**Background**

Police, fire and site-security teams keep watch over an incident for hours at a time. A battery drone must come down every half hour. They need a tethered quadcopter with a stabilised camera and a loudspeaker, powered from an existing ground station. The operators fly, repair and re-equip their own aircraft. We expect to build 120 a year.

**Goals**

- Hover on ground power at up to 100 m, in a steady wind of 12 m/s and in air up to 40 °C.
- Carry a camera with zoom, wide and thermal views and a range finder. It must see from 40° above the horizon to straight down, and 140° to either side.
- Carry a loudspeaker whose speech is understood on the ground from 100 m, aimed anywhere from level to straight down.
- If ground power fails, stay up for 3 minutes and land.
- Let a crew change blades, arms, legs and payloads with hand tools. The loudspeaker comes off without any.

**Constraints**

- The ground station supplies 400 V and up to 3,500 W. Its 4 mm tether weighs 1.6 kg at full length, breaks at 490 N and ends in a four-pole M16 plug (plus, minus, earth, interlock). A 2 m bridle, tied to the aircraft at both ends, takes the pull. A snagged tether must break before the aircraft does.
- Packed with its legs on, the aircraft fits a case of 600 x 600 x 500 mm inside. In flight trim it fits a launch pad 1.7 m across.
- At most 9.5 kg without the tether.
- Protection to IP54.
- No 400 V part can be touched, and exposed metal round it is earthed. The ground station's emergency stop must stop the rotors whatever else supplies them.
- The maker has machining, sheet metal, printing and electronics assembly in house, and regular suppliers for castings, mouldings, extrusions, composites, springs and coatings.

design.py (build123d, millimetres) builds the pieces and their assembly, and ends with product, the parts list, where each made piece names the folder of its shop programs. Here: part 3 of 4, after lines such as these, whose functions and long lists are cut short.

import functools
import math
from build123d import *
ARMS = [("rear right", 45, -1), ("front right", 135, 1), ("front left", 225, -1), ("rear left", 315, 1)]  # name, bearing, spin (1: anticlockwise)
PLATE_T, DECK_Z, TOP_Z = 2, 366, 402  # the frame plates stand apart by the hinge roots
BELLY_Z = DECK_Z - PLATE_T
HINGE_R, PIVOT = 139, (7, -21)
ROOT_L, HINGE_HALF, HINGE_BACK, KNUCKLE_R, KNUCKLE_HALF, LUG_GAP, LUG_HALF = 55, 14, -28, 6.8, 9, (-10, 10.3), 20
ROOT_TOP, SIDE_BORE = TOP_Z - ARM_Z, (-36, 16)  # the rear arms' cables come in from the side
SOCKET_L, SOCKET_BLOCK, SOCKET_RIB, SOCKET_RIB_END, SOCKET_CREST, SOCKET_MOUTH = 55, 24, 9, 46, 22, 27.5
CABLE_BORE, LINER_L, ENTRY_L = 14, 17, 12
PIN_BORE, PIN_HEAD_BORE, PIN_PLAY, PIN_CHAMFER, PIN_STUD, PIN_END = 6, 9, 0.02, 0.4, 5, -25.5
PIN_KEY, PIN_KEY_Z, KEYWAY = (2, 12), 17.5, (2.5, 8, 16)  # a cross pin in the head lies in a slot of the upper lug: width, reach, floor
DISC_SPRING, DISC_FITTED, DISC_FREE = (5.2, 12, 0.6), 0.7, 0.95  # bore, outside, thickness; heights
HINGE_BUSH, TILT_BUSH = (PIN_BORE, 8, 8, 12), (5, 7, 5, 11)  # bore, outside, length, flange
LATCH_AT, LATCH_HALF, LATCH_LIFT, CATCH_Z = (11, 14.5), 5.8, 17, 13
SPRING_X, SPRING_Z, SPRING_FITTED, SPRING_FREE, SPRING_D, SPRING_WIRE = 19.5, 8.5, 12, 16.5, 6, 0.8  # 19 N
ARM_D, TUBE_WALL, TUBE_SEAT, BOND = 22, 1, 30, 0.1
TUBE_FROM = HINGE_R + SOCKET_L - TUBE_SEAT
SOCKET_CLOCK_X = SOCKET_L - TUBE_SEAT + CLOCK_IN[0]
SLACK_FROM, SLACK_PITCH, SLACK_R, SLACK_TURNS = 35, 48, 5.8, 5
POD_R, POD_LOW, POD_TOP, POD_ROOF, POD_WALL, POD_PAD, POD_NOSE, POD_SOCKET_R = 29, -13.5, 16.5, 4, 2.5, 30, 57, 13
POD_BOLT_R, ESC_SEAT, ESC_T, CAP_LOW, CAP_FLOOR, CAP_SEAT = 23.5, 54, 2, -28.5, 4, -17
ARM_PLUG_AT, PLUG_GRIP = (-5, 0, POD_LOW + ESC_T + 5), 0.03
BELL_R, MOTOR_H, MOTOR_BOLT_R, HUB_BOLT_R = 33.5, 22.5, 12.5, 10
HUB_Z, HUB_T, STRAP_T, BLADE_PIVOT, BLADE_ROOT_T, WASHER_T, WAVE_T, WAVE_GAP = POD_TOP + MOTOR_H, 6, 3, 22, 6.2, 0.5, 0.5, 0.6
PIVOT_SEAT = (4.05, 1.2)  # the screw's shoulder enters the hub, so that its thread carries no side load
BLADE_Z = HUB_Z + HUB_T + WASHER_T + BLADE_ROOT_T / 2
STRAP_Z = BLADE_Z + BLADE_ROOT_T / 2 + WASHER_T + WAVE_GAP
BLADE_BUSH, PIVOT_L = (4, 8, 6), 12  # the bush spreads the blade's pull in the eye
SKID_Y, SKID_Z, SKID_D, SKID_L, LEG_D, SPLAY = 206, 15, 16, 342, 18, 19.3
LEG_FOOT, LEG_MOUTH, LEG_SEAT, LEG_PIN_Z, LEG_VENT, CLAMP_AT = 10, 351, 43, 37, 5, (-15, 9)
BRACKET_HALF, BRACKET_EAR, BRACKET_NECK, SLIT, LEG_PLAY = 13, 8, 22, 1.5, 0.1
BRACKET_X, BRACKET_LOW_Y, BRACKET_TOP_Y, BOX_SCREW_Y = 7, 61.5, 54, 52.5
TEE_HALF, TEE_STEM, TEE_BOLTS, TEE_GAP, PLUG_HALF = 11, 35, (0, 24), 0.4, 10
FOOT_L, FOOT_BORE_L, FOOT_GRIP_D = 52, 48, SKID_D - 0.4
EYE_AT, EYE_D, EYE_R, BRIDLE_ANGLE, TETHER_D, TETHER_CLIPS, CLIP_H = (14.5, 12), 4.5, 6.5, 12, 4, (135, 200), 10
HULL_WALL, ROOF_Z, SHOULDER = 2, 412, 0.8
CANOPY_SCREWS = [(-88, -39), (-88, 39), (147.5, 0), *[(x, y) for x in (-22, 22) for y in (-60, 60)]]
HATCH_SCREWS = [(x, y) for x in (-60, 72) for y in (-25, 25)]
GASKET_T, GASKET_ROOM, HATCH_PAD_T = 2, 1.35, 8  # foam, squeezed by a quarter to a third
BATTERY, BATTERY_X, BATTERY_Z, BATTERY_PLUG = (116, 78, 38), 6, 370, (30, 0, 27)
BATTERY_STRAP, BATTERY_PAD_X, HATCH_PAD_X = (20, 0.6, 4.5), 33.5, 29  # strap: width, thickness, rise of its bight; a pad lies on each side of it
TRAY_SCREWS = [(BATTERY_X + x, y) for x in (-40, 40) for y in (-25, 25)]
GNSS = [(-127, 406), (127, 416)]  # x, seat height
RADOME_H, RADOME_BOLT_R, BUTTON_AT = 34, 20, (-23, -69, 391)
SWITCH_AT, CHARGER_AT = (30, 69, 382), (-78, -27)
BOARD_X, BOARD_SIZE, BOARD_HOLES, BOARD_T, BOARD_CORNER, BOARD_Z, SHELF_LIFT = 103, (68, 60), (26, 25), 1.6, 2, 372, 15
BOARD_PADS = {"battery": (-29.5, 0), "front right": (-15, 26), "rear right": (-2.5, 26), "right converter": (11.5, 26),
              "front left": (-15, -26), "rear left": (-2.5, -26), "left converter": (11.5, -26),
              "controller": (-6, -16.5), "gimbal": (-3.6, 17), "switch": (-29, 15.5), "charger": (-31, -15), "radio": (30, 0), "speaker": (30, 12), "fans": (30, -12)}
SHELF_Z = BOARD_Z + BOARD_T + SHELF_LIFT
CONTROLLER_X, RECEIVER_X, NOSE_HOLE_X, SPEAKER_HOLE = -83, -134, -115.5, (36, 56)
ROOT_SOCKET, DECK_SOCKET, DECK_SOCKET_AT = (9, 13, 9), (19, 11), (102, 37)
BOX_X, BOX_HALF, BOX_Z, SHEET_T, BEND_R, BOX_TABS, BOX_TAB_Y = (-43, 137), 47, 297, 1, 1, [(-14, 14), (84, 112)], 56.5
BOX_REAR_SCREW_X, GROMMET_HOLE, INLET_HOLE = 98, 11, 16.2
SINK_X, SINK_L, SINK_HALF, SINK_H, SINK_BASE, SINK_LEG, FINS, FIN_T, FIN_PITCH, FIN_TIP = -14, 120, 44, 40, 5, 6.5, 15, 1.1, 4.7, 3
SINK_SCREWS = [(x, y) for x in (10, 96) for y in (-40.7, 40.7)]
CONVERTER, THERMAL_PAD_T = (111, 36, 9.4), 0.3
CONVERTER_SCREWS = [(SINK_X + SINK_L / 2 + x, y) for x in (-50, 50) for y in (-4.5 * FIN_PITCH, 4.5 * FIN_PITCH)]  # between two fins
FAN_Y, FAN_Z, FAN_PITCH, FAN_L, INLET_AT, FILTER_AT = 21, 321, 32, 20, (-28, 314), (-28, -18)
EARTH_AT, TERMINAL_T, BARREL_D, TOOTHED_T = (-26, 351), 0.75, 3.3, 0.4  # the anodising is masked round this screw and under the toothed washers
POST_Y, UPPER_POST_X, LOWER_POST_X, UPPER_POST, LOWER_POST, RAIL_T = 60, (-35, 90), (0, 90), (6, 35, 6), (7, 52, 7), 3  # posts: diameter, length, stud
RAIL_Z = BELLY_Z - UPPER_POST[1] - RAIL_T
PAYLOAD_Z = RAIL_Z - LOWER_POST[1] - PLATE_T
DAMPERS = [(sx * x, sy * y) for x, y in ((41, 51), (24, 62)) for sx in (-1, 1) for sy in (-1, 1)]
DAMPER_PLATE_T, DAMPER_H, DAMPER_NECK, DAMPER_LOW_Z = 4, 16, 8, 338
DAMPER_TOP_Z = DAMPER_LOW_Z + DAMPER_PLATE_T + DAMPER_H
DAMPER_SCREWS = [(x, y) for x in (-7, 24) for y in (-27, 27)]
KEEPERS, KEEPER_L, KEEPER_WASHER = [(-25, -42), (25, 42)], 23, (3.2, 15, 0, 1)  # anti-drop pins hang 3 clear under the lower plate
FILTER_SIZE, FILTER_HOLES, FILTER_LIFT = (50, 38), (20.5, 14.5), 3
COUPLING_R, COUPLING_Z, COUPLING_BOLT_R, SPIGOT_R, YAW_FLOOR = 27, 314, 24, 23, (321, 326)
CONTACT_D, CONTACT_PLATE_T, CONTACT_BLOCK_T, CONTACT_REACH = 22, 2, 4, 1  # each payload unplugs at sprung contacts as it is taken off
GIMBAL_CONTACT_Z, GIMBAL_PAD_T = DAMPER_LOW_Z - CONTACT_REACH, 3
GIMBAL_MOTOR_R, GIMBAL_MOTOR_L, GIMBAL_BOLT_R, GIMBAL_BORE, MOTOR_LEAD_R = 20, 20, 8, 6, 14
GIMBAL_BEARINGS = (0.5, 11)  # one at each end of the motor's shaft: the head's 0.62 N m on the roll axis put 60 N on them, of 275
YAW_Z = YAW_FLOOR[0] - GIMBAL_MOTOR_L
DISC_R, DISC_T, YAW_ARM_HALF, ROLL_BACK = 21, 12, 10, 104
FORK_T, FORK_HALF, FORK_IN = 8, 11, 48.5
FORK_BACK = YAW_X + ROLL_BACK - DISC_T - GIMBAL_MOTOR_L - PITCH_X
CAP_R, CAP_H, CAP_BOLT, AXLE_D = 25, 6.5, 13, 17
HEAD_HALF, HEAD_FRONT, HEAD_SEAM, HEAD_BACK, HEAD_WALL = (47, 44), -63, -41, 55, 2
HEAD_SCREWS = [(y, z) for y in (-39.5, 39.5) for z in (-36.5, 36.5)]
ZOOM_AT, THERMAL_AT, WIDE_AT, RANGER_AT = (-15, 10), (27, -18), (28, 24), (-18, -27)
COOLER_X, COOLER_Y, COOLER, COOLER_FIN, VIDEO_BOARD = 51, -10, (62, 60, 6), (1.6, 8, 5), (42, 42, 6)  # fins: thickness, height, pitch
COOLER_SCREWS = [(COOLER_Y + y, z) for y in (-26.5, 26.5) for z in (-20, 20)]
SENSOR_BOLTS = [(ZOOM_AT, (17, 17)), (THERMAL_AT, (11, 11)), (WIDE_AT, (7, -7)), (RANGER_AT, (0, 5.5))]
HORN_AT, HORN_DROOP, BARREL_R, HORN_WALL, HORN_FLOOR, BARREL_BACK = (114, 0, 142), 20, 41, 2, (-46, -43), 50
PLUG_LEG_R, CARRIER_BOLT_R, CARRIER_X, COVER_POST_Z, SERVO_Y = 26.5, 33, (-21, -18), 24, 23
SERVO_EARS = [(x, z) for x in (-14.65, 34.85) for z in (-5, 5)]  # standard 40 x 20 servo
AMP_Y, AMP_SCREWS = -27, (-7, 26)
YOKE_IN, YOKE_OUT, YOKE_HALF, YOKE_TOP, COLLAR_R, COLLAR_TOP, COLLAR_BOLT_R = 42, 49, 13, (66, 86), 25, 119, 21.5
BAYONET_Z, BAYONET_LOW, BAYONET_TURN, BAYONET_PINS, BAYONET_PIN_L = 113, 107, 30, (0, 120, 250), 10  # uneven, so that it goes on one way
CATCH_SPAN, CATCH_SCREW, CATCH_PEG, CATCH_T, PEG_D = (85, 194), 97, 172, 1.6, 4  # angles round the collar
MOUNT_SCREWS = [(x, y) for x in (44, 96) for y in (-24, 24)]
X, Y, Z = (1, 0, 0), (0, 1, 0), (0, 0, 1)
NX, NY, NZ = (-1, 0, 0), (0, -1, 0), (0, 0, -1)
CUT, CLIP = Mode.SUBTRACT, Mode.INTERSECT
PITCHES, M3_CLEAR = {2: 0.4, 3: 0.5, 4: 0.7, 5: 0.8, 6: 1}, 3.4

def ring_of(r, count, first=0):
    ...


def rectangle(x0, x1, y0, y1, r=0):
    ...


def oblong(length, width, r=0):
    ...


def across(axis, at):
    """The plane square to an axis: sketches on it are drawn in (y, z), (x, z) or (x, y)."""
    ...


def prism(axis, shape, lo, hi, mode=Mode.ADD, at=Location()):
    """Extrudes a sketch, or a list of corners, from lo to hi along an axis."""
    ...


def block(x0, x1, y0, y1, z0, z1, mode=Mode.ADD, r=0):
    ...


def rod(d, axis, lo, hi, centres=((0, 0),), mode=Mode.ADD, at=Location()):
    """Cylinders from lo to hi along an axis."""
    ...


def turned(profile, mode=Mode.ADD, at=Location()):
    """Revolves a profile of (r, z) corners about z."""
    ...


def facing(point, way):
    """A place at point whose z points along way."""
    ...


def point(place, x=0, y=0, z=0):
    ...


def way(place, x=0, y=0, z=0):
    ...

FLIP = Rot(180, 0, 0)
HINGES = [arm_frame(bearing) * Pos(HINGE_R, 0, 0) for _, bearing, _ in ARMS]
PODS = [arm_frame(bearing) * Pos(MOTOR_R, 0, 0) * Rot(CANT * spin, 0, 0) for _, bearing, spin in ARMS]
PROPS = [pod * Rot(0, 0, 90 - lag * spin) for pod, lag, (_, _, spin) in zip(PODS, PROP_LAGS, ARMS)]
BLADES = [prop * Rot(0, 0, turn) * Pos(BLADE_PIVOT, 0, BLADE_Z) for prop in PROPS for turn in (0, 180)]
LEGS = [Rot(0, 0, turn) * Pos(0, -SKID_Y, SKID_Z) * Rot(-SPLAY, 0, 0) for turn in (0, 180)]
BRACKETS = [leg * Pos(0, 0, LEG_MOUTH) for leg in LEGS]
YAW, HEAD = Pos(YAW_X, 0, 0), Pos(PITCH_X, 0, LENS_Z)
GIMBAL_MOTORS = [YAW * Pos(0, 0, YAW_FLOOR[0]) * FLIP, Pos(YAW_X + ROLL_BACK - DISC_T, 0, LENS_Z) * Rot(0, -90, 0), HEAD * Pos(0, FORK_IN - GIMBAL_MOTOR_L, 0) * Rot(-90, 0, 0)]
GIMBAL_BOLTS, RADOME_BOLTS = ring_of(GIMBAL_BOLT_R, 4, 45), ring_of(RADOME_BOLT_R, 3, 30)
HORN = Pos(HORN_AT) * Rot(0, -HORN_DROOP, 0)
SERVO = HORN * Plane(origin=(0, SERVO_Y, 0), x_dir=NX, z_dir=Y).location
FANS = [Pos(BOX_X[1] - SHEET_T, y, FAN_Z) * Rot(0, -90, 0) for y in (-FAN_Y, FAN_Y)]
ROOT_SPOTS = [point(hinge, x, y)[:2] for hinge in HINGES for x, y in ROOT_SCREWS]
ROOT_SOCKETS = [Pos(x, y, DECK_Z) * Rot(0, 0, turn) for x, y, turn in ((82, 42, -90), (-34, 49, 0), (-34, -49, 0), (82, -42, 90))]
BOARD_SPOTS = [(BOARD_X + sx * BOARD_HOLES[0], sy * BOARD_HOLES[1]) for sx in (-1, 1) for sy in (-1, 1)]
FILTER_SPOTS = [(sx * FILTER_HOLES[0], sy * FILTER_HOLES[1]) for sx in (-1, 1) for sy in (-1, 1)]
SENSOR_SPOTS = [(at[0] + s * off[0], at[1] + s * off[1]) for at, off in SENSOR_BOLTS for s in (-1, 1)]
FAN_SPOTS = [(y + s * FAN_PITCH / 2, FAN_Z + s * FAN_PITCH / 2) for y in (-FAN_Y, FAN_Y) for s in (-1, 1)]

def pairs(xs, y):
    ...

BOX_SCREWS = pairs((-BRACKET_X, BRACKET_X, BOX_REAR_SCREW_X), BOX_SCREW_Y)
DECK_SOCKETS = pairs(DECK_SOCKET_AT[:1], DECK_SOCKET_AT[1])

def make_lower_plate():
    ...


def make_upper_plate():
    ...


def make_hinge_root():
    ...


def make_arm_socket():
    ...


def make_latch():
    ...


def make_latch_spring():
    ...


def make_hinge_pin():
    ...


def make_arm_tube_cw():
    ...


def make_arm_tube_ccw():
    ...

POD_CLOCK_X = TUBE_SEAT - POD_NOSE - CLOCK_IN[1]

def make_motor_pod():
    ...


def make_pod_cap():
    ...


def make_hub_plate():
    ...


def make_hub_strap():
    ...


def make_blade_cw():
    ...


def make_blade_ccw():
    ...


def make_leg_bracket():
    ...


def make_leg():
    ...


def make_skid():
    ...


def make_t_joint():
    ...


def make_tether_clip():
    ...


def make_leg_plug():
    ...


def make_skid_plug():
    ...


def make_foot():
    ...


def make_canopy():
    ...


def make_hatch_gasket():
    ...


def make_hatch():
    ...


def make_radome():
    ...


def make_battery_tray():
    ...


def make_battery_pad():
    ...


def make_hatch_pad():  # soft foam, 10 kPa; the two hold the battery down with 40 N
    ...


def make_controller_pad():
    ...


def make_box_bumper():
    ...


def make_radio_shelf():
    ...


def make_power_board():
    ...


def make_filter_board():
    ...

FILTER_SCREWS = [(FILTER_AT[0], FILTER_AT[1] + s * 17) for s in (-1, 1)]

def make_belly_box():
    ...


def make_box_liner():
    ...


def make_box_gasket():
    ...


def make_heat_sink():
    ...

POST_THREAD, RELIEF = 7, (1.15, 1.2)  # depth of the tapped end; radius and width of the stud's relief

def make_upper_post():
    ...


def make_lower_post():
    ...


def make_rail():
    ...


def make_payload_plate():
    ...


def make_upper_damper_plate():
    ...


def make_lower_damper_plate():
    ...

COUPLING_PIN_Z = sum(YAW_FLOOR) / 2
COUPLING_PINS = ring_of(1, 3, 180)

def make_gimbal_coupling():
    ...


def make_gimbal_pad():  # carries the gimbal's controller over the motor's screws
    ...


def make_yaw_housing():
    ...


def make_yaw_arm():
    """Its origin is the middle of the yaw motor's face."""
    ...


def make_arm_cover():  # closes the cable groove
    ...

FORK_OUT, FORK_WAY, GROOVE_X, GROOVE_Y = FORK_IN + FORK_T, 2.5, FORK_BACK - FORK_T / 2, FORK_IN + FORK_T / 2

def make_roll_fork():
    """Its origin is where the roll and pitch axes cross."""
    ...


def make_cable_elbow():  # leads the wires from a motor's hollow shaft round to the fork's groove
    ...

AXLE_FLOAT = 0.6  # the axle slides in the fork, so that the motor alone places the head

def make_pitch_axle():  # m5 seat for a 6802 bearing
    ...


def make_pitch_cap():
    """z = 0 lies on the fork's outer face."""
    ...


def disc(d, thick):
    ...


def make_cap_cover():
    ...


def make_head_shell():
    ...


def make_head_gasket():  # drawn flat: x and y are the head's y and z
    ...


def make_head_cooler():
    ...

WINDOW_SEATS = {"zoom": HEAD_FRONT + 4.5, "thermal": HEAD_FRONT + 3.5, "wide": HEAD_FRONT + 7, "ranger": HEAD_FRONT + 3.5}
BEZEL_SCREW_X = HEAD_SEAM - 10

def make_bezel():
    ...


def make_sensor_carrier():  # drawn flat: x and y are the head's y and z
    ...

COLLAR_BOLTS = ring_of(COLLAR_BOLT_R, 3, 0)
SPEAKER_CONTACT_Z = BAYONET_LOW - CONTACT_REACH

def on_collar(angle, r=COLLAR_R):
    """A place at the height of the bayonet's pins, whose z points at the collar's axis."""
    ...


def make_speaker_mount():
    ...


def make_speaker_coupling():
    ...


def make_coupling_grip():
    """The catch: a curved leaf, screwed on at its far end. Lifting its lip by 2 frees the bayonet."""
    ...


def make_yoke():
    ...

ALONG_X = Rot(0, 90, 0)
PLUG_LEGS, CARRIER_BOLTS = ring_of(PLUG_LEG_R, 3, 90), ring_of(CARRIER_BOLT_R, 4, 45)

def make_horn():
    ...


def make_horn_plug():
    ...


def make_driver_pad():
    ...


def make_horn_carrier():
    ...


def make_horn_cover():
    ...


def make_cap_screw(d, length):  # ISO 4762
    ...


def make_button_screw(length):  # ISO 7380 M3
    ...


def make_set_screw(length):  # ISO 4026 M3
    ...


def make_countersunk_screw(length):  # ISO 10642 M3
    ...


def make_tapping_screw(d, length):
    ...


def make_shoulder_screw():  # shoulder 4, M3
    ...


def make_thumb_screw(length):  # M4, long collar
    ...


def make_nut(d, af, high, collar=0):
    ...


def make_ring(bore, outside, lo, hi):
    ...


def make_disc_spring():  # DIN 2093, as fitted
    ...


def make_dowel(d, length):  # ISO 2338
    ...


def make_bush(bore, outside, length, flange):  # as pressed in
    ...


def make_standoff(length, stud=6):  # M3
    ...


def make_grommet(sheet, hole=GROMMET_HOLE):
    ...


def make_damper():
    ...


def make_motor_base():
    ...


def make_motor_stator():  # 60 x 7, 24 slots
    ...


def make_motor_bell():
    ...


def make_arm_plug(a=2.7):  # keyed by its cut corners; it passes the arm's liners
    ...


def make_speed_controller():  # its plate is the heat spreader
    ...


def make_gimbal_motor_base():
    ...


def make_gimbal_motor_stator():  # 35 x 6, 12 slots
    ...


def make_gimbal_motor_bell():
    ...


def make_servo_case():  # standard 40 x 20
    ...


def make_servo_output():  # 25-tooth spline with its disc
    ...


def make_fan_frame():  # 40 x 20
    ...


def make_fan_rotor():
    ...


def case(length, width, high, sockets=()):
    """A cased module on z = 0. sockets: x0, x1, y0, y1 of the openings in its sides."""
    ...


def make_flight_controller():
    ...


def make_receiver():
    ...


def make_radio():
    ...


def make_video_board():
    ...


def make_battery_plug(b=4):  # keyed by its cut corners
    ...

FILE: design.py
def make_battery():  # its socket lies in a recess that two fingers reach through the hatch
    x, _, z = BATTERY_PLUG
    with BuildPart() as battery:
        add(case(*BATTERY))
        block(x + 4, BATTERY[0], -26, 26, z - 6, BATTERY[2], CUT)
        add(make_battery_plug(4 - PLUG_GRIP).moved(Pos(BATTERY_PLUG)), mode=CUT)
    return battery.part


def make_battery_strap():  # a loop round the pack's middle; two fingers lift it by the bight
    (width, t, rise), half, high = BATTERY_STRAP, BATTERY[1] / 2, BATTERY[2]
    loop = lambda out: [(-half - out, -out), (half + out, -out), (half + out, high + out), (half - 14, high + rise + out), (14 - half, high + rise + out), (-half - out, high + out)]
    with BuildPart() as strap:
        prism("x", loop(t), -width / 2, width / 2)
        prism("x", loop(0), -width / 2, width / 2, CUT)
    return strap.part


def make_charger():
    return case(36, 14, 10, [(15, 19, -4, 4)])


def make_root_socket():
    length, width, high = ROOT_SOCKET
    with BuildPart() as socket:
        prism("z", oblong(length, width, 1), 0, high)
        add(make_arm_plug(2.7 - PLUG_GRIP).moved(Pos(0, 0, high - 3)), mode=CUT)
    return socket.part


CONVERTER_PLUG = Plane(origin=(0, 0, 2), x_dir=NZ, z_dir=Y).location


def make_deck_socket():  # its flange lies on the deck, and the plug comes from below
    with BuildPart() as socket:
        prism("z", oblong(*DECK_SOCKET, 1), -PLATE_T - 1, 8)
        prism("z", oblong(DECK_SOCKET[0] + 4, DECK_SOCKET[1] + 4, 3), 0, 2)
        add(make_battery_plug(4 - PLUG_GRIP).moved(CONVERTER_PLUG), mode=CUT)
    return socket.part


CONVERTER_HOLES = [(x - SINK_X - SINK_L / 2, 0) for x, y in CONVERTER_SCREWS if y > 0]


def make_thermal_pad():
    with BuildPart() as piece:
        prism("z", oblong(*CONVERTER[:2], 2), 0, THERMAL_PAD_T)
        rod(M3_CLEAR, "z", 0, THERMAL_PAD_T, CONVERTER_HOLES, CUT)
    return piece.part


def make_converter():
    length, width, high = CONVERTER
    with BuildPart() as module:
        prism("z", oblong(length, width, 2), 0, high)
        rod(M3_CLEAR, "z", 0, high, CONVERTER_HOLES, CUT)
        for x in (-42, 36):
            for y in (-14, 8):
                block(x, x + 6, y, y + 6, high, high + 2)  # terminals
    return module.part


def make_inlet_filter():
    with BuildPart() as module:
        block(-10, 10, -21, 21, 0, 36, r=3)
        rod(3, "z", 0, 6, [(0, y - FILTER_AT[1]) for _, y in FILTER_SCREWS], CUT)
    return module.part


def panel_part(thread, flange, flange_t, out, back):
    """A part that is pushed through a panel at z = 0 and held by a nut below."""
    turned([(0, -back), (thread / 2, -back), (thread / 2, 0), (flange / 2, 0), (flange / 2, flange_t), *out])


def make_tether_socket():  # pins, as the tether's end is the live one: plus, minus, earth and interlock
    with BuildPart() as socket:
        panel_part(16, 21, 2.5, [(8.5, 2.5), (8.5, 9), (7, 9), (7, 1), (0, 1)], 14)
        rod(1.6, "z", 1, 7, ring_of(3.8, 4))
    return socket.part


def make_ring_terminal():  # M3, red
    with BuildPart() as terminal:
        rod(5.7, "z", 0, TERMINAL_T)
        block(0.1, 4.8, -1.4, 1.4, 0, TERMINAL_T)
        rod(3.2, "z", 0, TERMINAL_T, mode=CUT)
        add(make_ring(BARREL_D - 2 * TERMINAL_T, BARREL_D, 4.2, 9).moved(facing((0, 0, BARREL_D / 2), X)))
    return terminal.part


def make_terminal_sleeve():
    with BuildPart() as sleeve:
        turned([(BARREL_D / 2 + 0.03, 5), (2.15, 5), (2.15, 15, 0.2), (BARREL_D / 2 + 0.03, 15)], at=facing((0, 0, BARREL_D / 2), X))
    return sleeve.part


def make_arming_button():
    with BuildPart() as button:
        panel_part(8, 11, 1.2, [(3.5, 1.2), (3.5, 2.5), (0, 2.8)], 9)
    return button.part


def make_main_switch():  # its lever is pulled out to be thrown
    with BuildPart() as switch:
        panel_part(8, 11, 1.2, [(3, 1.2), (3, 4), (1.5, 4), (1.5, 7), (2.6, 8), (2.6, 14, 1), (0, 14)], 10)
    return switch.part


def make_contact_block():
    with BuildPart() as block_of_pins:
        rod(CONTACT_D, "z", CONTACT_REACH, CONTACT_REACH + CONTACT_BLOCK_T)
        rod(1, "z", 0, CONTACT_REACH, [(side * r, 0) for r in (1.5, 3, 4.5, 6, 7.5, 9) for side in (-1, 1)])  # two sprung pins on each ring of the plate
    return block_of_pins.part


def make_rod_antenna():
    with BuildPart() as antenna:
        panel_part(6, 9, 7, [(5.2, 7), (5.2, 14), (4.8, 14.5), (5, 16), (4.8, 58), (4.5, 58.5), (4.7, 59), (3.4, 96), (3, 96.5), (3.6, 98), (3.6, 103, 2), (0, 103)], 8)
    return antenna.part


def make_navigation_lamp():
    with BuildPart() as lamp:
        panel_part(6, 12, 0.8, [(3, 1.6), (0, 1.8)], 8)
    return lamp.part


def make_helix_antenna():
    with BuildPart() as antenna:
        turned([(0, -6), (3.2, -6), (3.2, 0), (15, 0), (15, 4), (13, 4), (13, 28), (0, 28)])
    return antenna.part


def sensor(at, size, r, deep, barrels, barrel_d, reach, bolt):
    """A camera module behind the carrier, in the head's coordinates."""
    face = HEAD_SEAM + PLATE_T
    with BuildPart() as module:
        prism("x", rectangle(at[0] - size[0] / 2, at[0] + size[0] / 2, at[1] - size[1] / 2, at[1] + size[1] / 2, r), face, face + deep)
        lenses = [(at[0] + y, at[1]) for y in barrels]
        rod(barrel_d, "x", reach, face, lenses)
        rod(barrel_d - 3, "x", reach, reach + 1.5, lenses, CUT)
        rod(2, "x", face, face + 5, [(at[0] + s * bolt[0], at[1] + s * bolt[1]) for s in (-1, 1)], CUT)
    return module.part


def make_zoom_camera():
    return sensor(ZOOM_AT, (44, 44), 4, 77, [0], 34, -55, SENSOR_BOLTS[0][1])


def make_thermal_camera():
    return sensor(THERMAL_AT, (28, 28), 2, 14, [0], 22, -56, SENSOR_BOLTS[1][1])


def make_wide_camera():
    return sensor(WIDE_AT, (20, 20), 6, 10, [0], 12, -53, SENSOR_BOLTS[2][1])


def make_range_finder():
    return sensor(RANGER_AT, (30, 16), 2, 30, [-6.5, 6.5], 10, -56, SENSOR_BOLTS[3][1])


def make_ranger_window():
    with BuildPart() as pane:
        prism("x", rectangle(-15, 15, -7, 7, 3), -2, 0)
    return pane.part

def make_horn_driver():
    with BuildPart() as driver:
        turned([(0, -41), (6, -41), (6.8, -45), (8, -45), (8, HORN_FLOOR[1]), (22, HORN_FLOOR[1]), (22, -33), (19, -33), (19, CARRIER_X[0] - GASKET_ROOM), (0, CARRIER_X[0] - GASKET_ROOM)], at=ALONG_X)
    return driver.part


def make_amplifier():
    with BuildPart() as module:
        block(-11, 31, AMP_Y, AMP_Y + 2, -15, 15)
        block(-2, 22, AMP_Y + 2, AMP_Y + 12, -14, 14)
        rod(3.2, "y", AMP_Y, AMP_Y + 2, [(x, 0) for x in AMP_SCREWS], CUT)
    return module.part


def up(spots, z, place=Location()):
    """Places for parts that point up at these spots."""
    return [place * Pos(x, y, z) for x, y in spots]


def down(spots, z, place=Location()):
    return [place * Pos(x, y, z) * FLIP for x, y in spots]


# ---------------------------------------------------------------- words for the product
LOCK = " with thread lock"
GREY, DARK, TEAL, ORANGE, MINT, GREEN = "#9aa3b0", "#55585f", "#25d5cc", "#f5b000", "#7fe8b8", "#10e010"
AL6061, AL7075, AL5052 = "aluminium 6061-T6", "aluminium 7075-T6", "aluminium 5052-H32"


def one(name, number=1):
    return f"{name}-{number}"


def each(name, count, group=0):
    """The copies of a piece that belong to one arm, leg or motor."""
    return [one(name, group * count + n + 1) for n in range(count)]


def put(copies, side=Z, travel=40, place=Location()):
    return {"put": [copies] if isinstance(copies, str) else copies, "from": way(place, *side), "travel": travel}


def thread(d, start, end, male=False, pitch=None):
    return {"male": male, "d": d, "pitch": pitch or PITCHES[d], "from": list(start), "to": list(end)}


def upright(d, spots, z0, z1):
    return [thread(d, (x, y, z0), (x, y, z1)) for x, y in spots]


def via(body, place, *spots):
    """Points of a cable on one body."""
    return [[body, point(place, *spot)] for spot in spots]


def cable(d, colour, *runs):
    return {"d": d, "finish": f"{colour} rubber", "through": [spot for run in runs for spot in run]}


def slack(lie):
    """Loose turns in an arm's tube, which give the 40 mm that the fold draws out. lie: the lead's height at both ends."""
    steps, spots = 8 * SLACK_TURNS, []
    for k in range(steps + 1):
        r = lie + (math.copysign(SLACK_R, lie) - lie) * min(1, k / 4, (steps - k) / 4)
        spots.append((SLACK_FROM + SLACK_PITCH * k / 8, r * math.sin(k * math.pi / 4), r * math.cos(k * math.pi / 4)))
    return spots


def loop(x, y, z, r, start, sweep, rise):
    """A service loop round (x, y), from the angle start."""
    steps = abs(sweep) // 40
    return [(x + r * math.cos(a), y + r * math.sin(a), z + rise * k / steps) for k in range(steps + 1) for a in [math.radians(start + sweep * k / steps)]]


def twin(d, first, *runs, colours=("red", "black")):
    """Two leads side by side; first is the way from one to the other where they start."""
    spots, aside, leads = [spot for run in runs for spot in run], Vector(first), ([], [])
    for k, (body, at) in enumerate(spots):
        along = (Vector(spots[min(k + 1, len(spots) - 1)][1]) - Vector(spots[max(k - 1, 0)][1])).normalized()
        aside = (aside - along * aside.dot(along)).normalized()
        for lead, side in zip(leads, (0.52, -0.52)):
            lead.append([body, point(Pos(at), *(aside * (side * d)))])
    return [cable(d, colour, lead) for colour, lead in zip(colours, leads)]


def board_pad(name, lift, aside=0):
    x, y = BOARD_PADS[name]
    return BOARD_X + x + aside, y, BOARD_Z + BOARD_T + lift


if __name__ == "__main__":
    button = {length: make_button_screw(length) for length in (5, 6, 8, 10, 14, 25, 30)}
    countersunk = {length: make_countersunk_screw(length) for length in (10, 12, 16)}
    cap_2x6, cap_3x12, cap_3x16 = make_cap_screw(2, 6), make_cap_screw(3, 12), make_cap_screw(3, 16)
    tapping_small, tapping = make_tapping_screw(2.2, 9.5), make_tapping_screw(2.9, 9.5)
    lock_nut, nut, thin_nut, insert = make_nut(3, 5.5, 2.4, 4), make_nut(3, 5.5, 2.4), make_nut(6, 10, 2.5), make_ring(3, 4, -4, 0)
    root, socket, latch, spring, latch_pin = make_hinge_root(), make_arm_socket(), make_latch(), make_latch_spring(), make_dowel(3, 28)
    clock_pin, arm_plug, elbow = make_dowel(3, 4), make_arm_plug(), make_cable_elbow()
    hinge_pin, disc_spring, bush, side_liner = make_hinge_pin(), make_disc_spring(), make_bush(*HINGE_BUSH), make_ring(SIDE_BORE[1] - 1.6, SIDE_BORE[1], 0, 3)
    liner, socket_liner, entry_liner = (make_ring(CABLE_BORE - 2, CABLE_BORE, 0, length) for length in (LINER_L, SOCKET_L - TUBE_SEAT, ENTRY_L))
    tube_cw, tube_ccw, pod, pod_cap, esc = make_arm_tube_cw(), make_arm_tube_ccw(), make_motor_pod(), make_pod_cap(), make_speed_controller()
    motor_base, motor_stator, motor_bell, motor_bearing = make_motor_base(), make_motor_stator(), make_motor_bell(), make_ring(6.04, 13, 0, 5)
    hub, strap, shoulder_screw, washer, wave = make_hub_plate(), make_hub_strap(), make_shoulder_screw(), make_ring(4.3, 9, 0, WASHER_T), make_ring(4.3, 9, 0, WAVE_T)
    rod_antenna, lamp, radome, helix = make_rod_antenna(), make_navigation_lamp(), make_radome(), make_helix_antenna()
    bracket, leg, skid, tee, foot = make_leg_bracket(), make_leg(), make_skid(), make_t_joint(), make_foot()
    leg_pin, leg_clamp, low_standoff, high_standoff = make_thumb_screw(8), make_thumb_screw(16), make_standoff(BOARD_Z - DECK_Z), make_standoff(SHELF_LIFT)
    upper_post, lower_post, rail, converter, fan_frame, fan_rotor = make_upper_post(), make_lower_post(), make_rail(), make_converter(), make_fan_frame(), make_fan_rotor()
    damper, thin_spacer, spacer = make_damper(), make_ring(3.2, 6, 0, BELLY_Z - DAMPER_TOP_Z - DAMPER_PLATE_T), make_ring(3.2, 6, 0, FILTER_LIFT)
    gimbal_base, gimbal_stator, gimbal_bell = make_gimbal_motor_base(), make_gimbal_motor_stator(), make_gimbal_motor_bell()
    gimbal_bearing, encoder, pitch_cap, cap_cover = make_ring(8.04, 12, 0, 3.5), make_ring(22, 37, 3, 5), make_pitch_cap(), make_cap_cover()
    cw, ccw = [k for k in range(4) if ARMS[k][2] < 0], [k for k in range(4) if ARMS[k][2] > 0]
    caps = [HEAD * Pos(0, -FORK_OUT, 0) * Rot(90, 0, 0), HEAD * Pos(0, FORK_OUT, 0) * Rot(-90, 0, 0)]
    radomes = [Pos(x, 0, seat) for x, seat in GNSS]
    plate_top, sink_z, filter_z = DAMPER_LOW_Z + DAMPER_PLATE_T, BOX_Z + SHEET_T, DAMPER_LOW_Z + DAMPER_PLATE_T + FILTER_LIFT
    inlet, idler = facing((INLET_AT[0], BOX_HALF, INLET_AT[1]), Y), HEAD * facing((0, -HEAD_HALF[0], 0), Y)
    earth = Plane(origin=(EARTH_AT[0], BOX_HALF - SHEET_T - WASHER_T, EARTH_AT[1]), x_dir=NZ, z_dir=NY).location
    elbows = [HEAD * Plane(origin=at, x_dir=NZ, z_dir=along).location for at, along in (((FORK_BACK, 0, 0), NX), ((0, FORK_IN, 0), Y))]
    tilt_lock = HORN * Pos(0, -(YOKE_IN + YOKE_OUT) / 2, 0) * FLIP
    converter_z, controller_z, toothed = sink_z + SINK_H + THERMAL_PAD_T, YAW_FLOOR[1] + GIMBAL_PAD_T, make_ring(3.2, 6, 0, TOOTHED_T)
    converters, rear_screws = [Pos(SINK_X + SINK_L / 2, y, converter_z) for _, y in CONVERTER_SCREWS[:2]], pairs([BOX_REAR_SCREW_X], BOX_SCREW_Y)
    contacts, panels = [YAW * Pos(0, 0, GIMBAL_CONTACT_Z), HORN * Pos(0, 0, SPEAKER_CONTACT_Z)], [facing(BUTTON_AT, NY), facing(SWITCH_AT, Y)]
    assembly = Compound(children=[
        Pos(0, 0, BELLY_Z) * make_lower_plate(),  # Lower plate-1
        Pos(0, 0, TOP_Z) * make_upper_plate(),  # Upper plate-1
        *[h * root for h in HINGES],  # Hinge root
        *[h * Pos(*PIVOT, 0) * side * Pos(0, 0, KNUCKLE_HALF) * bush for h in HINGES for side in (Location(), FLIP)],  # Hinge bush
        *[h * facing((-LINER_L, 0, 0), X) * liner for h in HINGES],  # Root liner
        *[h * facing((-ROOT_L, 0, 0), X) * entry_liner for h in HINGES[1:3]],  # Entry liner
        *[h * facing((SIDE_BORE[0], side * HINGE_HALF, 0), (0, -side, 0)) * side_liner for h, side in ((HINGES[0], -1), (HINGES[3], 1))],  # Side liner
        *[p * button[8] for p in down(ROOT_SPOTS + pairs((-BRACKET_X, BRACKET_X), BRACKET_LOW_Y), BELLY_Z)],  # Lower frame screw with thread lock
        *[p * button[8] for p in up(ROOT_SPOTS + pairs((-BRACKET_X, BRACKET_X), BRACKET_TOP_Y), TOP_Z + PLATE_T)],  # Upper frame screw with thread lock
        *[p * make_grommet(PLATE_T) for p in up([SPEAKER_HOLE, (NOSE_HOLE_X, 0)], BELLY_Z)],  # Deck grommet
        Location() * make_canopy(),  # Canopy-1
        *[p * insert for p in down(CANOPY_SCREWS, DECK_Z)],  # Canopy insert
        *[p * button[6] for p in down(CANOPY_SCREWS, BELLY_Z)],  # Canopy screw with thread lock
        Location() * make_hatch(),  # Hatch-1
        *[Pos(BATTERY_X + side * HATCH_PAD_X, 0, ROOF_Z + 2 - HATCH_PAD_T) * make_hatch_pad() for side in (-1, 1)],  # Hatch pad
        Pos(0, 0, ROOF_Z + GASKET_ROOM - GASKET_T) * make_hatch_gasket(),  # Hatch gasket-1
        *[p * insert for p in up(HATCH_SCREWS, ROOF_Z)],  # Hatch insert
        *[p * button[6] for p in up(HATCH_SCREWS, ROOF_Z + 2)],  # Hatch screw with thread lock
        *[p * radome for p in radomes],  # Radome
        *[p * helix for p in radomes],  # Positioning antenna
        *[p * tapping_small for r in radomes for p in down(RADOME_BOLTS, -2.5, r)],  # Radome screw
        panels[0] * make_arming_button(),  # Arming button-1
        panels[1] * make_main_switch(),  # Main switch-1
        *[p * make_ring(8, 11.5, -HULL_WALL - 2, -HULL_WALL) for p in panels],  # Button nut
        Pos(0, 0, DECK_Z) * make_battery_tray(),  # Battery tray-1
        *[p * button[8] for p in up(TRAY_SCREWS, DECK_Z + SHEET_T)],  # Tray screw
        *[p * lock_nut for p in down(TRAY_SCREWS, BELLY_Z)],  # Tray nut
        *[Pos(BATTERY_X, 0, DECK_Z + SHEET_T) * Rot(0, 0, turn) * Pos(BATTERY_PAD_X, 0, 0) * make_battery_pad() for turn in (0, 180)],  # Battery pad
        Pos(BATTERY_X, 0, BATTERY_Z) * make_battery(),  # Battery-1
        Pos(BATTERY_X, 0, BATTERY_Z) * make_battery_strap(),  # Battery strap-1
        Pos(*CHARGER_AT, DECK_Z) * make_charger(),  # Battery charger-1
        Pos(BATTERY_X, 0, BATTERY_Z) * Pos(BATTERY_PLUG) * make_battery_plug(),  # Battery plug-1
        Pos(CONTROLLER_X, 0, DECK_Z) * make_controller_pad(),  # Controller pad-1
        Pos(CONTROLLER_X, 0, DECK_Z + 3) * make_flight_controller(),  # Flight controller-1
        Pos(RECEIVER_X, 0, DECK_Z) * make_receiver(),  # Positioning receiver-1
        *[p * low_standoff for p in up(BOARD_SPOTS, DECK_Z)],  # Board standoff
        *[p * nut for p in down(BOARD_SPOTS, BELLY_Z)],  # Standoff nut with thread lock
        Pos(BOARD_X, 0, BOARD_Z) * make_power_board(),  # Power board-1
        *[p * high_standoff for p in up(BOARD_SPOTS, BOARD_Z + BOARD_T)],  # Shelf standoff
        Pos(BOARD_X, 0, SHELF_Z) * make_radio_shelf(),  # Radio shelf-1
        *[p * button[5] for p in up(BOARD_SPOTS, SHELF_Z + SHEET_T)],  # Shelf screw with thread lock
        Pos(BOARD_X, 0, SHELF_Z + SHEET_T) * make_radio(),  # Data link-1
        *[p * make_root_socket() for p in ROOT_SOCKETS],  # Root socket
        *[p * Pos(0, 0, ROOT_SOCKET[2] - 3) * arm_plug for p in ROOT_SOCKETS],  # Root plug
        *[p * make_deck_socket() for p in up(DECK_SOCKETS, DECK_Z)],  # Converter socket
        *[p * CONVERTER_PLUG * make_battery_plug() for p in up(DECK_SOCKETS, DECK_Z)],  # Converter plug

        Location() * make_belly_box(),  # Belly box-1
        Pos(121, 0, BOX_Z - 3) * make_box_bumper(),  # Box bumper-1
        Location() * make_box_liner(),  # Box liner-1
        Pos(0, 0, BELLY_Z - GASKET_ROOM) * make_box_gasket(),  # Box gasket-1
        Pos(0, 0, sink_z) * make_heat_sink(),  # Heat sink-1
        *[p * toothed for p in down(SINK_SCREWS + FILTER_SCREWS, BOX_Z) + down(BOX_SCREWS, BELLY_Z - SHEET_T) + up(rear_screws, DECK_Z)],  # Bonding washer
        *[p * button[6] for p in down(SINK_SCREWS + FILTER_SCREWS, BOX_Z - TOOTHED_T)],  # Floor screw with thread lock
        *[p * Pos(0, 0, -THERMAL_PAD_T) * make_thermal_pad() for p in converters],  # Thermal pad
        *[p * converter for p in converters],  # Bus converter
        *[p * button[14] for p in up(CONVERTER_SCREWS, converter_z + CONVERTER[2])],  # Converter screw with thread lock
        Pos(*FILTER_AT, sink_z) * make_inlet_filter(),  # Inlet filter-1
        inlet * make_tether_socket(),  # Tether socket-1
        inlet * make_nut(16, 19, 3).moved(Pos(0, 0, -SHEET_T - 3)),  # Socket nut-1
        earth * Pos(0, 0, -SHEET_T - WASHER_T) * FLIP * button[8],  # Earth screw-1
        earth * Pos(0, 0, -WASHER_T) * make_ring(3.2, 7, 0, WASHER_T),  # Earth washer-1
        earth * make_ring_terminal(),  # Earth terminal-1
        earth * make_terminal_sleeve(),  # Terminal sleeve-1
        earth * Pos(0, 0, TERMINAL_T) * lock_nut,  # Earth nut-1
        *[p * fan_frame for p in FANS],  # Fan frame
        *[p * fan_rotor for p in FANS],  # Fan impeller
        *[facing((BOX_X[1], y, z), X) * button[30] for y, z in FAN_SPOTS],  # Fan screw
        *[facing((BOX_X[1] - SHEET_T - FAN_L, y, z), NX) * lock_nut for y, z in FAN_SPOTS],  # Fan nut
        *[p * button[10] for p in down(BOX_SCREWS, BELLY_Z - SHEET_T - TOOTHED_T)],  # Box screw with thread lock
        *[p * nut for p in up(rear_screws, DECK_Z + TOOTHED_T) + up(pairs(UPPER_POST_X, POST_Y), DECK_Z)],  # Deck nut with thread lock
        *[p * upper_post for p in up(pairs(UPPER_POST_X, POST_Y), RAIL_Z + RAIL_T)],  # Upper post
        *[Pos(0, side * POST_Y, RAIL_Z) * rail for side in (-1, 1)],  # Rail
        *[p * button[8] for p in down(pairs(UPPER_POST_X[:1], POST_Y), RAIL_Z)],  # Rail screw with thread lock
        *[p * lower_post for p in up(pairs(LOWER_POST_X, POST_Y), PAYLOAD_Z + PLATE_T)],  # Lower post
        *[p * nut for p in up(pairs(LOWER_POST_X[:1], POST_Y), RAIL_Z + RAIL_T)],  # Rail nut with thread lock
        Pos(0, 0, PAYLOAD_Z) * make_payload_plate(),  # Payload plate-1
        *[p * button[8] for p in down(pairs(LOWER_POST_X, POST_Y), PAYLOAD_Z)],  # Post screw with thread lock

        *[p * bracket for p in BRACKETS],  # Leg bracket
        *[p * facing((BRACKET_HALF, 0, LEG_PIN_Z), X) * leg_pin for p in BRACKETS],  # Leg pin
        *[p * facing((BRACKET_EAR, *CLAMP_AT), X) * leg_clamp for p in BRACKETS],  # Leg clamp screw
        *[p * leg for p in LEGS],  # Leg
        *[p * skid for p in LEGS],  # Skid
        *[p * Pos(0, 0, TEE_BOLTS[1]) * make_leg_plug() for p in LEGS],  # Leg plug
        *[p * ALONG_X * make_skid_plug() for p in LEGS],  # Skid plug
        *[LEGS[1] * Pos(0, 0, z) * make_tether_clip() for z in TETHER_CLIPS],  # Tether clip
        *[p * tee for p in LEGS],  # T joint
        *[p * facing((0, -TEE_HALF, z), NY) * button[25] for p in LEGS for z in TEE_BOLTS],  # T joint screw with thread lock
        *[p * facing((0, TEE_HALF, z), Y) * nut for p in LEGS for z in TEE_BOLTS],  # T joint nut
        *[p * facing((end * (SKID_L / 2 - FOOT_BORE_L), 0, 0), (end, 0, 0)) * foot for p in LEGS for end in (-1, 1)],  # Foot

        *[h * socket for h in HINGES],  # Arm socket
        *[h * facing((0, 0, 0), X) * socket_liner for h in HINGES],  # Socket liner
        *[h * Pos(*PIVOT, 0) * hinge_pin for h in HINGES],  # Hinge pin
        *[h * Pos(*PIVOT, PIN_KEY_Z) * facing((KEYWAY[1], 0, 0), NX) * make_dowel(*PIN_KEY) for h in HINGES],  # Hinge cross pin
        *[h * Pos(*PIVOT, -LUG_HALF - k * DISC_SPRING[2]) * FLIP * disc_spring for h in HINGES for k in (0, 1)],  # Hinge disc spring
        *[h * Pos(*PIVOT, -LUG_HALF - DISC_SPRING[2] - DISC_FITTED) * FLIP * make_nut(PIN_STUD, 8, 2.7) for h in HINGES],  # Hinge nut with thread lock
        *[h * latch for h in HINGES],  # Latch
        *[h * facing((LATCH_AT[0], -HINGE_HALF, LATCH_AT[1]), Y) * latch_pin for h in HINGES],  # Latch pin
        *[h * Pos(SPRING_X, 0, SPRING_Z) * spring for h in HINGES],  # Latch spring
        *[HINGES[k] * Pos(TUBE_FROM - HINGE_R, 0, 0) * tube_cw for k in cw],  # Arm tube CW
        *[HINGES[k] * Pos(TUBE_FROM - HINGE_R, 0, 0) * tube_ccw for k in ccw],  # Arm tube CCW
        *[h * facing((SOCKET_CLOCK_X, HINGE_HALF - 0.1, 0), NY) * make_dowel(3, 5) for h in HINGES],  # Socket pin
        *[p * pod for p in PODS],  # Motor pod
        *[p * facing((TUBE_SEAT - POD_NOSE, 0, 0), X) * make_grommet(2, CABLE_BORE) for p in PODS],  # Pod grommet
        *[p * Pos(POD_CLOCK_X, 0, 0.1 - POD_SOCKET_R) * clock_pin for p in PODS],  # Pod pin
        *[p * Pos(0, 0, POD_LOW) * esc for p in PODS],  # Speed controller
        *[p * Pos(ARM_PLUG_AT) * arm_plug for p in PODS],  # Arm plug
        *[p * pod_cap for p in PODS],  # Pod cap
        *[s * cap_3x12 for p in PODS for s in down(ring_of(POD_BOLT_R, 4, 45), CAP_SEAT, p)],  # Pod cap screw with thread lock
        *[PODS[k] * Pos(0, 0, CAP_LOW) * FLIP * rod_antenna for k in (0, 3)],  # Rod antenna
        *[PODS[k] * Pos(0, 0, CAP_LOW) * FLIP * lamp for k in (1, 2)],  # Navigation lamp
        *[p * Pos(0, 0, CAP_LOW + CAP_FLOOR) * thin_nut for p in PODS],  # Bulkhead nut
        *[p * Pos(0, 0, POD_TOP) * motor_base for p in PODS],  # Motor base
        *[p * Pos(0, 0, POD_TOP) * motor_stator for p in PODS],  # Motor stator
        *[p * Pos(0, 0, POD_TOP + z) * motor_bearing for p in PODS for z in (1, 11)],  # Motor bearing
        *[p * Pos(0, 0, POD_TOP) * motor_bell for p in PROPS],  # Motor bell
        *[s * button[8] for p in PODS for s in down(ring_of(MOTOR_BOLT_R, 4), POD_TOP - POD_ROOF, p)],  # Motor screw with thread lock
        *[p * Pos(0, 0, HUB_Z) * hub for p in PROPS],  # Hub plate
        *[s * countersunk[10] for p in PROPS for s in up(ring_of(HUB_BOLT_R, 4, 45), HUB_Z + HUB_T, p)],  # Hub screw with thread lock
        *[p * Pos(0, 0, STRAP_Z) * strap for p in PROPS],  # Hub strap
        *[BLADES[2 * k + j] * make_blade_cw() for k in cw for j in (0, 1)],  # Propeller blade CW
        *[BLADES[2 * k + j] * make_blade_ccw() for k in ccw for j in (0, 1)],  # Propeller blade CCW
        *[b * make_ring(BLADE_BUSH[0] + 0.05, BLADE_BUSH[1], -BLADE_BUSH[2] / 2, BLADE_BUSH[2] / 2) for b in BLADES],  # Blade bush
        *[b * Pos(0, 0, -BLADE_ROOT_T / 2 - WASHER_T) * washer for b in BLADES],  # Lower friction washer
        *[b * Pos(0, 0, BLADE_ROOT_T / 2) * washer for b in BLADES],  # Upper friction washer
        *[b * Pos(0, 0, BLADE_ROOT_T / 2 + WASHER_T) * wave for b in BLADES],  # Wave washer
        *[b * Pos(0, 0, HUB_Z + HUB_T - PIVOT_SEAT[1] - BLADE_Z) * shoulder_screw for b in BLADES],  # Pivot screw with thread lock

        YAW * Pos(0, 0, DAMPER_TOP_Z) * make_upper_damper_plate(),  # Upper damper plate-1
        *[p * thin_spacer for p in up(DAMPER_SCREWS, DAMPER_TOP_Z + DAMPER_PLATE_T, YAW)],  # Nose spacer
        *[p * button[8] for p in up(DAMPER_SCREWS, DECK_Z, YAW)],  # Nose screw with thread lock
        *[p * damper for p in up(DAMPERS, plate_top, YAW)],  # Damper
        YAW * Pos(0, 0, DAMPER_LOW_Z) * make_lower_damper_plate(),  # Lower damper plate-1
        *[p * make_standoff(KEEPER_L, DAMPER_PLATE_T) for p in down(KEEPERS, DAMPER_TOP_Z, YAW)],  # Anti-drop pin with thread lock
        *[p * make_ring(*KEEPER_WASHER) for p in down(KEEPERS, DAMPER_TOP_Z - KEEPER_L, YAW)],  # Anti-drop washer
        *[p * button[5] for p in down(KEEPERS, DAMPER_TOP_Z - KEEPER_L - KEEPER_WASHER[3], YAW)],  # Anti-drop screw with thread lock
        *[p * make_contact_block() for p in contacts],  # Contact block
        *[p * FLIP * disc(CONTACT_D, CONTACT_PLATE_T) for p in contacts],  # Contact plate
        *[p * spacer for p in up(FILTER_SPOTS, plate_top, YAW)],  # Filter spacer
        YAW * Pos(0, 0, filter_z) * make_filter_board(),  # Filter board-1
        *[p * button[8] for p in up(FILTER_SPOTS, filter_z + BOARD_T, YAW)],  # Filter screw with thread lock
        YAW * make_gimbal_coupling(),  # Gimbal coupling-1
        *[p * button[10] for p in up(ring_of(COUPLING_BOLT_R, 4), plate_top, YAW)],  # Coupling screw with thread lock
        YAW * Pos(0, 0, YAW_FLOOR[1]) * make_gimbal_pad(),  # Gimbal pad-1
        YAW * make_ring(8, 40, controller_z, GIMBAL_CONTACT_Z - CONTACT_PLATE_T),  # Gimbal controller-1
        YAW * make_yaw_housing(),  # Yaw housing-1
        YAW * Pos(0, MOTOR_LEAD_R, 0) * make_ring(2.4, 3.6, YAW_FLOOR[0], YAW_FLOOR[1] + 1),  # Lead sleeve-1
        YAW * make_ring(6.4, 8.2, YAW_FLOOR[0], YAW_FLOOR[1] + 1),  # Yaw sleeve-1
        *[YAW * facing((x * COUPLING_R, y * COUPLING_R, COUPLING_PIN_Z), (x, y, 0)) * countersunk[10] for x, y in COUPLING_PINS],  # Housing screw with thread lock
        *[p * gimbal_base for p in GIMBAL_MOTORS],  # Gimbal motor base
        *[p * gimbal_stator for p in GIMBAL_MOTORS],  # Gimbal motor stator
        *[p * encoder for p in GIMBAL_MOTORS],  # Gimbal motor encoder
        *[p * Pos(0, 0, z) * gimbal_bearing for p in GIMBAL_MOTORS for z in GIMBAL_BEARINGS],  # Gimbal motor bearing
        *[p * gimbal_bell for p in GIMBAL_MOTORS],  # Gimbal motor bell
        *[p * button[10] for p in up(GIMBAL_BOLTS, YAW_FLOOR[1], YAW)],  # Yaw motor screw with thread lock
        YAW * Pos(0, 0, YAW_Z) * make_yaw_arm(),  # Yaw arm-1
        YAW * Pos(0, 0, YAW_Z) * make_arm_cover(),  # Arm cover-1
        *[p * countersunk[16] for p in up(GIMBAL_BOLTS, GIMBAL_MOTOR_L + DISC_T, GIMBAL_MOTORS[0]) + down(GIMBAL_BOLTS, -DISC_T, GIMBAL_MOTORS[1])],  # Yaw arm screw with thread lock
        HEAD * make_roll_fork(),  # Roll fork-1
        *[p * elbow for p in elbows],  # Cable elbow
        *[p * make_ring(3.2, 4.2, 0, 5) for p in up([(GROOVE_X, 0), (0, GROOVE_Y)], FORK_WAY - FORK_HALF, HEAD)],  # Fork sleeve
        *[p * countersunk[12] for motor in GIMBAL_MOTORS[1:] for p in up(GIMBAL_BOLTS, GIMBAL_MOTOR_L + FORK_T, motor)],  # Fork screw with thread lock
        HEAD * facing((0, AXLE_FLOAT - FORK_OUT, 0), Y) * make_pitch_axle(),  # Pitch axle-1
        idler * make_ring(15, 17.9, 0, 5),  # Pitch bearing inner ring-1
        idler * make_ring(18.4, 24, 0, 5),  # Pitch bearing outer ring-1
        *[p * pitch_cap for p in caps],  # Pitch cap
        *[s * button[10] for p in caps for s in up([(-CAP_BOLT, 0), (CAP_BOLT, 0)], 3, p)],  # Pitch cap screw with thread lock
        *[p * Pos(0, 0, CAP_H - 1) * cap_cover for p in caps],  # Cap cover

        HEAD * make_head_shell(),  # Head shell-1
        HEAD * across("x", HEAD_SEAM + GASKET_ROOM - GASKET_T).location * make_head_gasket(),  # Head gasket-1
        *[p * button[8] for p in down(GIMBAL_BOLTS, -3, GIMBAL_MOTORS[2])],  # Pitch motor screw with thread lock
        *[HEAD * facing((HEAD_SEAM + PLATE_T, y, z), NX) * insert for y, z in HEAD_SCREWS],  # Head insert
        HEAD * make_head_cooler(),  # Head cooler-1
        *[HEAD * facing((COOLER_X + COOLER[2], y, z), X) * make_tapping_screw(2.9, 13) for y, z in COOLER_SCREWS],  # Cooler screw
        HEAD * facing((COOLER_X, COOLER_Y, 0), NX) * make_video_board(),  # Video board-1
        HEAD * across("x", HEAD_SEAM).location * make_sensor_carrier(),  # Sensor carrier-1
        HEAD * make_zoom_camera(),  # Zoom camera-1
        HEAD * make_thermal_camera(),  # Thermal camera-1
        HEAD * make_wide_camera(),  # Wide camera-1
        HEAD * make_range_finder(),  # Range finder-1
        *[HEAD * facing((HEAD_SEAM, y, z), NX) * cap_2x6 for y, z in SENSOR_SPOTS],  # Sensor screw with thread lock
        HEAD * make_bezel(),  # Bezel-1
        *[HEAD * facing((BEZEL_SCREW_X, y, z), NX) * cap_3x16 for y, z in HEAD_SCREWS],  # Bezel screw with thread lock
        HEAD * facing((WINDOW_SEATS["zoom"], *ZOOM_AT), NX) * disc(38, 2),  # Zoom window-1
        HEAD * facing((WINDOW_SEATS["thermal"], *THERMAL_AT), NX) * disc(27, 2),  # Thermal window-1
        HEAD * facing((WINDOW_SEATS["wide"], *WIDE_AT), NX) * disc(21, 2),  # Wide window-1
        HEAD * Pos(WINDOW_SEATS["ranger"], *RANGER_AT) * make_ranger_window(),  # Range finder window-1

        Location() * make_speaker_mount(),  # Speaker mount-1
        *[p * insert for p in up(MOUNT_SCREWS, PAYLOAD_Z)],  # Mount insert
        *[p * button[6] for p in up(MOUNT_SCREWS, PAYLOAD_Z + PLATE_T)],  # Mount screw with thread lock
        HORN * make_speaker_coupling(),  # Speaker coupling-1
        HORN * make_coupling_grip(),  # Coupling grip-1
        HORN * on_collar(CATCH_SCREW, COLLAR_R + CATCH_T + 0.4) * FLIP * button[8],  # Catch screw with thread lock-1
        *[HORN * on_collar(angle) * make_dowel(3, BAYONET_PIN_L) for angle in BAYONET_PINS],  # Bayonet pin
        HORN * make_yoke(),  # Yoke-1
        *[p * cap_3x12 for p in down(COLLAR_BOLTS, YOKE_TOP[1] - 6, HORN)],  # Yoke screw with thread lock
        HORN * facing((0, -YOKE_OUT, 0), Y) * make_dowel(5, 12),  # Tilt pin-1
        tilt_lock * Pos(0, 0, YOKE_HALF - 0.2) * insert,  # Yoke insert-1
        tilt_lock * Pos(0, 0, TILT_BUSH[0] / 2 + 10) * make_set_screw(10),  # Tilt pin screw with thread lock-1
        HORN * facing((0, 1 - YOKE_IN, 0), NY) * make_bush(*TILT_BUSH),  # Tilt bush-1
        SERVO * make_servo_case(),  # Servo case-1
        SERVO * make_servo_output(),  # Servo output-1
        *[HORN * facing((x, YOKE_OUT, z), Y) * countersunk[10] for x, z in ring_of(7, 4, 45)],  # Servo disc screw with thread lock
        *[HORN * facing((x, SERVO_Y + 2.5, z), Y) * tapping for x, z in SERVO_EARS],  # Servo screw
        HORN * make_horn(),  # Horn-1
        HORN * make_horn_plug(),  # Horn plug-1
        *[HORN * facing((HORN_FLOOR[1], y, z), X) * tapping for y, z in PLUG_LEGS],  # Plug screw
        HORN * make_horn_driver(),  # Horn driver-1
        HORN * facing((CARRIER_X[0], 0, 0), NX) * make_driver_pad(),  # Driver pad-1
        HORN * make_horn_carrier(),  # Horn carrier-1
        *[HORN * facing((CARRIER_X[1], y, z), X) * tapping for y, z in CARRIER_BOLTS],  # Carrier screw
        HORN * make_amplifier(),  # Amplifier-1
        *[HORN * facing((x, AMP_Y + 2, 0), Y) * tapping for x in AMP_SCREWS],  # Amplifier screw
        HORN * make_horn_cover(),  # Horn cover-1
        *[HORN * facing((BARREL_BACK, 0, z), X) * tapping for z in (-COVER_POST_Z, COVER_POST_Z)],  # Cover screw
    ])

    # ------------------------------------------------------------ pieces
    made = {
        AL7075: {"Lower plate": GREY, "Upper plate": GREY, "Hinge root": ORANGE, "Arm socket": TEAL, "Latch": TEAL, "Hub plate": DARK, "Hub strap": DARK, "Upper post": GREY,
                 "Lower post": GREY, "Rail": GREY, "Payload plate": GREY, "Leg": GREY, "Skid": GREY},
        AL6061: {"Arm tube CW": GREY, "Arm tube CCW": GREY, "Motor pod": GREY, "Leg bracket": MINT, "Upper damper plate": MINT, "Lower damper plate": MINT,
                 "Gimbal coupling": GREY, "Yaw housing": GREY, "Yaw arm": GREY, "Roll fork": GREY, "Sensor carrier": DARK, "Speaker coupling": "#ece8e0"},
        AL5052: {"Belly box": "#858b96", "Battery tray": GREY, "Radio shelf": GREY},
        "aluminium 6063-T6": {"Heat sink": DARK, "Head cooler": GREY},
        "PA12": {"Canopy": "#858b96", "Hatch": "#858b96", "Radome": GREY, "Pod cap": GREY, "T joint": "#e8d040", "Leg plug": GREY, "Skid plug": GREY, "Cable elbow": DARK,
                 "Arm cover": GREY, "Pitch cap": "#10b878", "Head shell": GREY, "Bezel": GREY, "Box liner": "#858b96", "Tether clip": GREY,
                 "Speaker mount": GREY, "Coupling grip": "#161616", "Yoke": GREY, "Horn": GREY, "Horn plug": GREY, "Horn carrier": GREY, "Horn cover": GREY},
        "PA6-GF30": {"Propeller blade CW": GREEN, "Propeller blade CCW": GREEN},
        "acrylic": {"Cap cover": "#1c1c20"},
        "rubber EPDM": {"Foot": GREY, "Box bumper": DARK},
        "foam": {"Battery pad": DARK, "Hatch pad": DARK, "Controller pad": DARK, "Hatch gasket": DARK, "Head gasket": DARK, "Driver pad": DARK, "Box gasket": DARK, "Gimbal pad": DARK},
        "FR4": {"Power board": "#2f8f3a", "Filter board": "#68c020"},
    }
    pieces = {name: {"folder": name.lower().replace(" ", "_"), "material": material, "finish": f"{colour} {'anodised aluminium' if 'aluminium' in material else 'plastic'}"}
              for material, names in made.items() for name, colour in names.items()}
    pieces["Pitch axle"] = {"folder": "pitch_axle", "material": AL6061, "finish": "aluminium"}
    pieces["Hinge pin"] = {"folder": "hinge_pin", "material": "stainless steel 420", "finish": "stainless steel", "threads": [thread(PIN_STUD, (0, 0, -LUG_HALF), (0, 0, PIN_END), True)]}
    pieces["Latch spring"] = {"folder": "latch_spring", "material": "stainless spring steel 301", "finish": "stainless steel"}
    for name, (_, length, stud) in (("Upper post", UPPER_POST), ("Lower post", LOWER_POST)):
        pieces[name]["threads"] = [thread(3, (0, 0, 0), (0, 0, POST_THREAD)), thread(3, (0, 0, length + RELIEF[1]), (0, 0, length + stud), True)]

    standard = {
        "ISO7380 M3x5": ["Shelf screw" + LOCK, "Anti-drop screw" + LOCK],
        "ISO7380 M3x6": [name + LOCK for name in ("Canopy screw", "Hatch screw", "Mount screw", "Floor screw")],
        "ISO7380 M3x8": [name + LOCK for name in ("Lower frame screw", "Upper frame screw", "Rail screw", "Post screw", "Motor screw", "Nose screw", "Filter screw", "Pitch motor screw", "Catch screw")]
                        + ["Tray screw", "Earth screw"],
        "ISO7380 M3x10": [name + LOCK for name in ("Box screw", "Coupling screw", "Yaw motor screw", "Pitch cap screw")],
        "ISO7380 M3x14": ["Converter screw" + LOCK],
        "ISO7380 M3x25": ["T joint screw" + LOCK],
        "ISO7380 M3x30": ["Fan screw"],
        "ISO10642 M3x10": ["Hub screw" + LOCK, "Housing screw" + LOCK, "Servo disc screw" + LOCK],
        "ISO10642 M3x12": ["Fork screw" + LOCK],
        "ISO10642 M3x16": ["Yaw arm screw" + LOCK],
        "ISO4762 M2x6": ["Sensor screw" + LOCK],
        "ISO4762 M3x12": ["Pod cap screw" + LOCK, "Yoke screw" + LOCK],
        "ISO4762 M3x16": ["Bezel screw" + LOCK],
        "TAPPING 2.2x9.5": ["Radome screw"],
        "TAPPING 2.9x9.5": ["Amplifier screw", "Servo screw", "Plug screw", "Carrier screw", "Cover screw"],
        "TAPPING 2.9x13": ["Cooler screw"],
        "ISO10511 M3": ["Fan nut", "Tray nut", "Earth nut"],
        "ISO4032 M3": ["T joint nut", *[name + LOCK for name in ("Deck nut", "Rail nut", "Standoff nut")]],
        "INSERT M3x4": ["Canopy insert", "Hatch insert", "Head insert", "Mount insert", "Yoke insert"],
        "ISO7089 M3": ["Earth washer"],
        "DIN137 M4": ["Wave washer"],
        "ISO2338 2x12": ["Hinge cross pin"],
        "ISO2338 3x28": ["Latch pin"],
        "ISO2338 3x10": ["Bayonet pin"],
        "ISO2338 3x4": ["Pod pin"],
        "ISO2338 3x5": ["Socket pin"],
        "ISO2338 5x12": ["Tilt pin"],
        "ISO4026 M3x10": ["Tilt pin screw" + LOCK],
        "BEARING 6802": ["Pitch bearing inner ring", "Pitch bearing outer ring"],
    }
    pieces |= {name: {"bought": size, **({"finish": "zinc steel"} if "screw" in name else {})} for size, names in standard.items() for name in names}

    def buy(name, sold_as, grams, finish, material=None, threads=None):
        pieces[name] = {"bought": sold_as, "grams": grams, "finish": finish, **({"material": material} if material else {}), **({"threads": threads} if threads else {})}

    black, steel, stainless, silver = "black plastic", "stainless steel", "stainless steel 304", f"{GREY} paint"
    terminal = "crimp ring terminal M3, red, 0.5-1.5 mm2"
    outrunner = "brushless outrunner motor 6007, 160 KV, 50 V, 24 A peak, sensorless"
    gimbal_motor = "hollow-shaft brushless gimbal motor 3506 with magnetic encoder and end stops at 170 degrees, 12 V 1 A"
    servo, fan = "hobby servo standard 60 g, waterproof to IP67, digital, 180 deg, 2 N m, 7.4 V, with potentiometer", "axial fan 40 x 40 x 20, IP68, 12 V 3.7 W, 25 m3/h, 320 Pa"
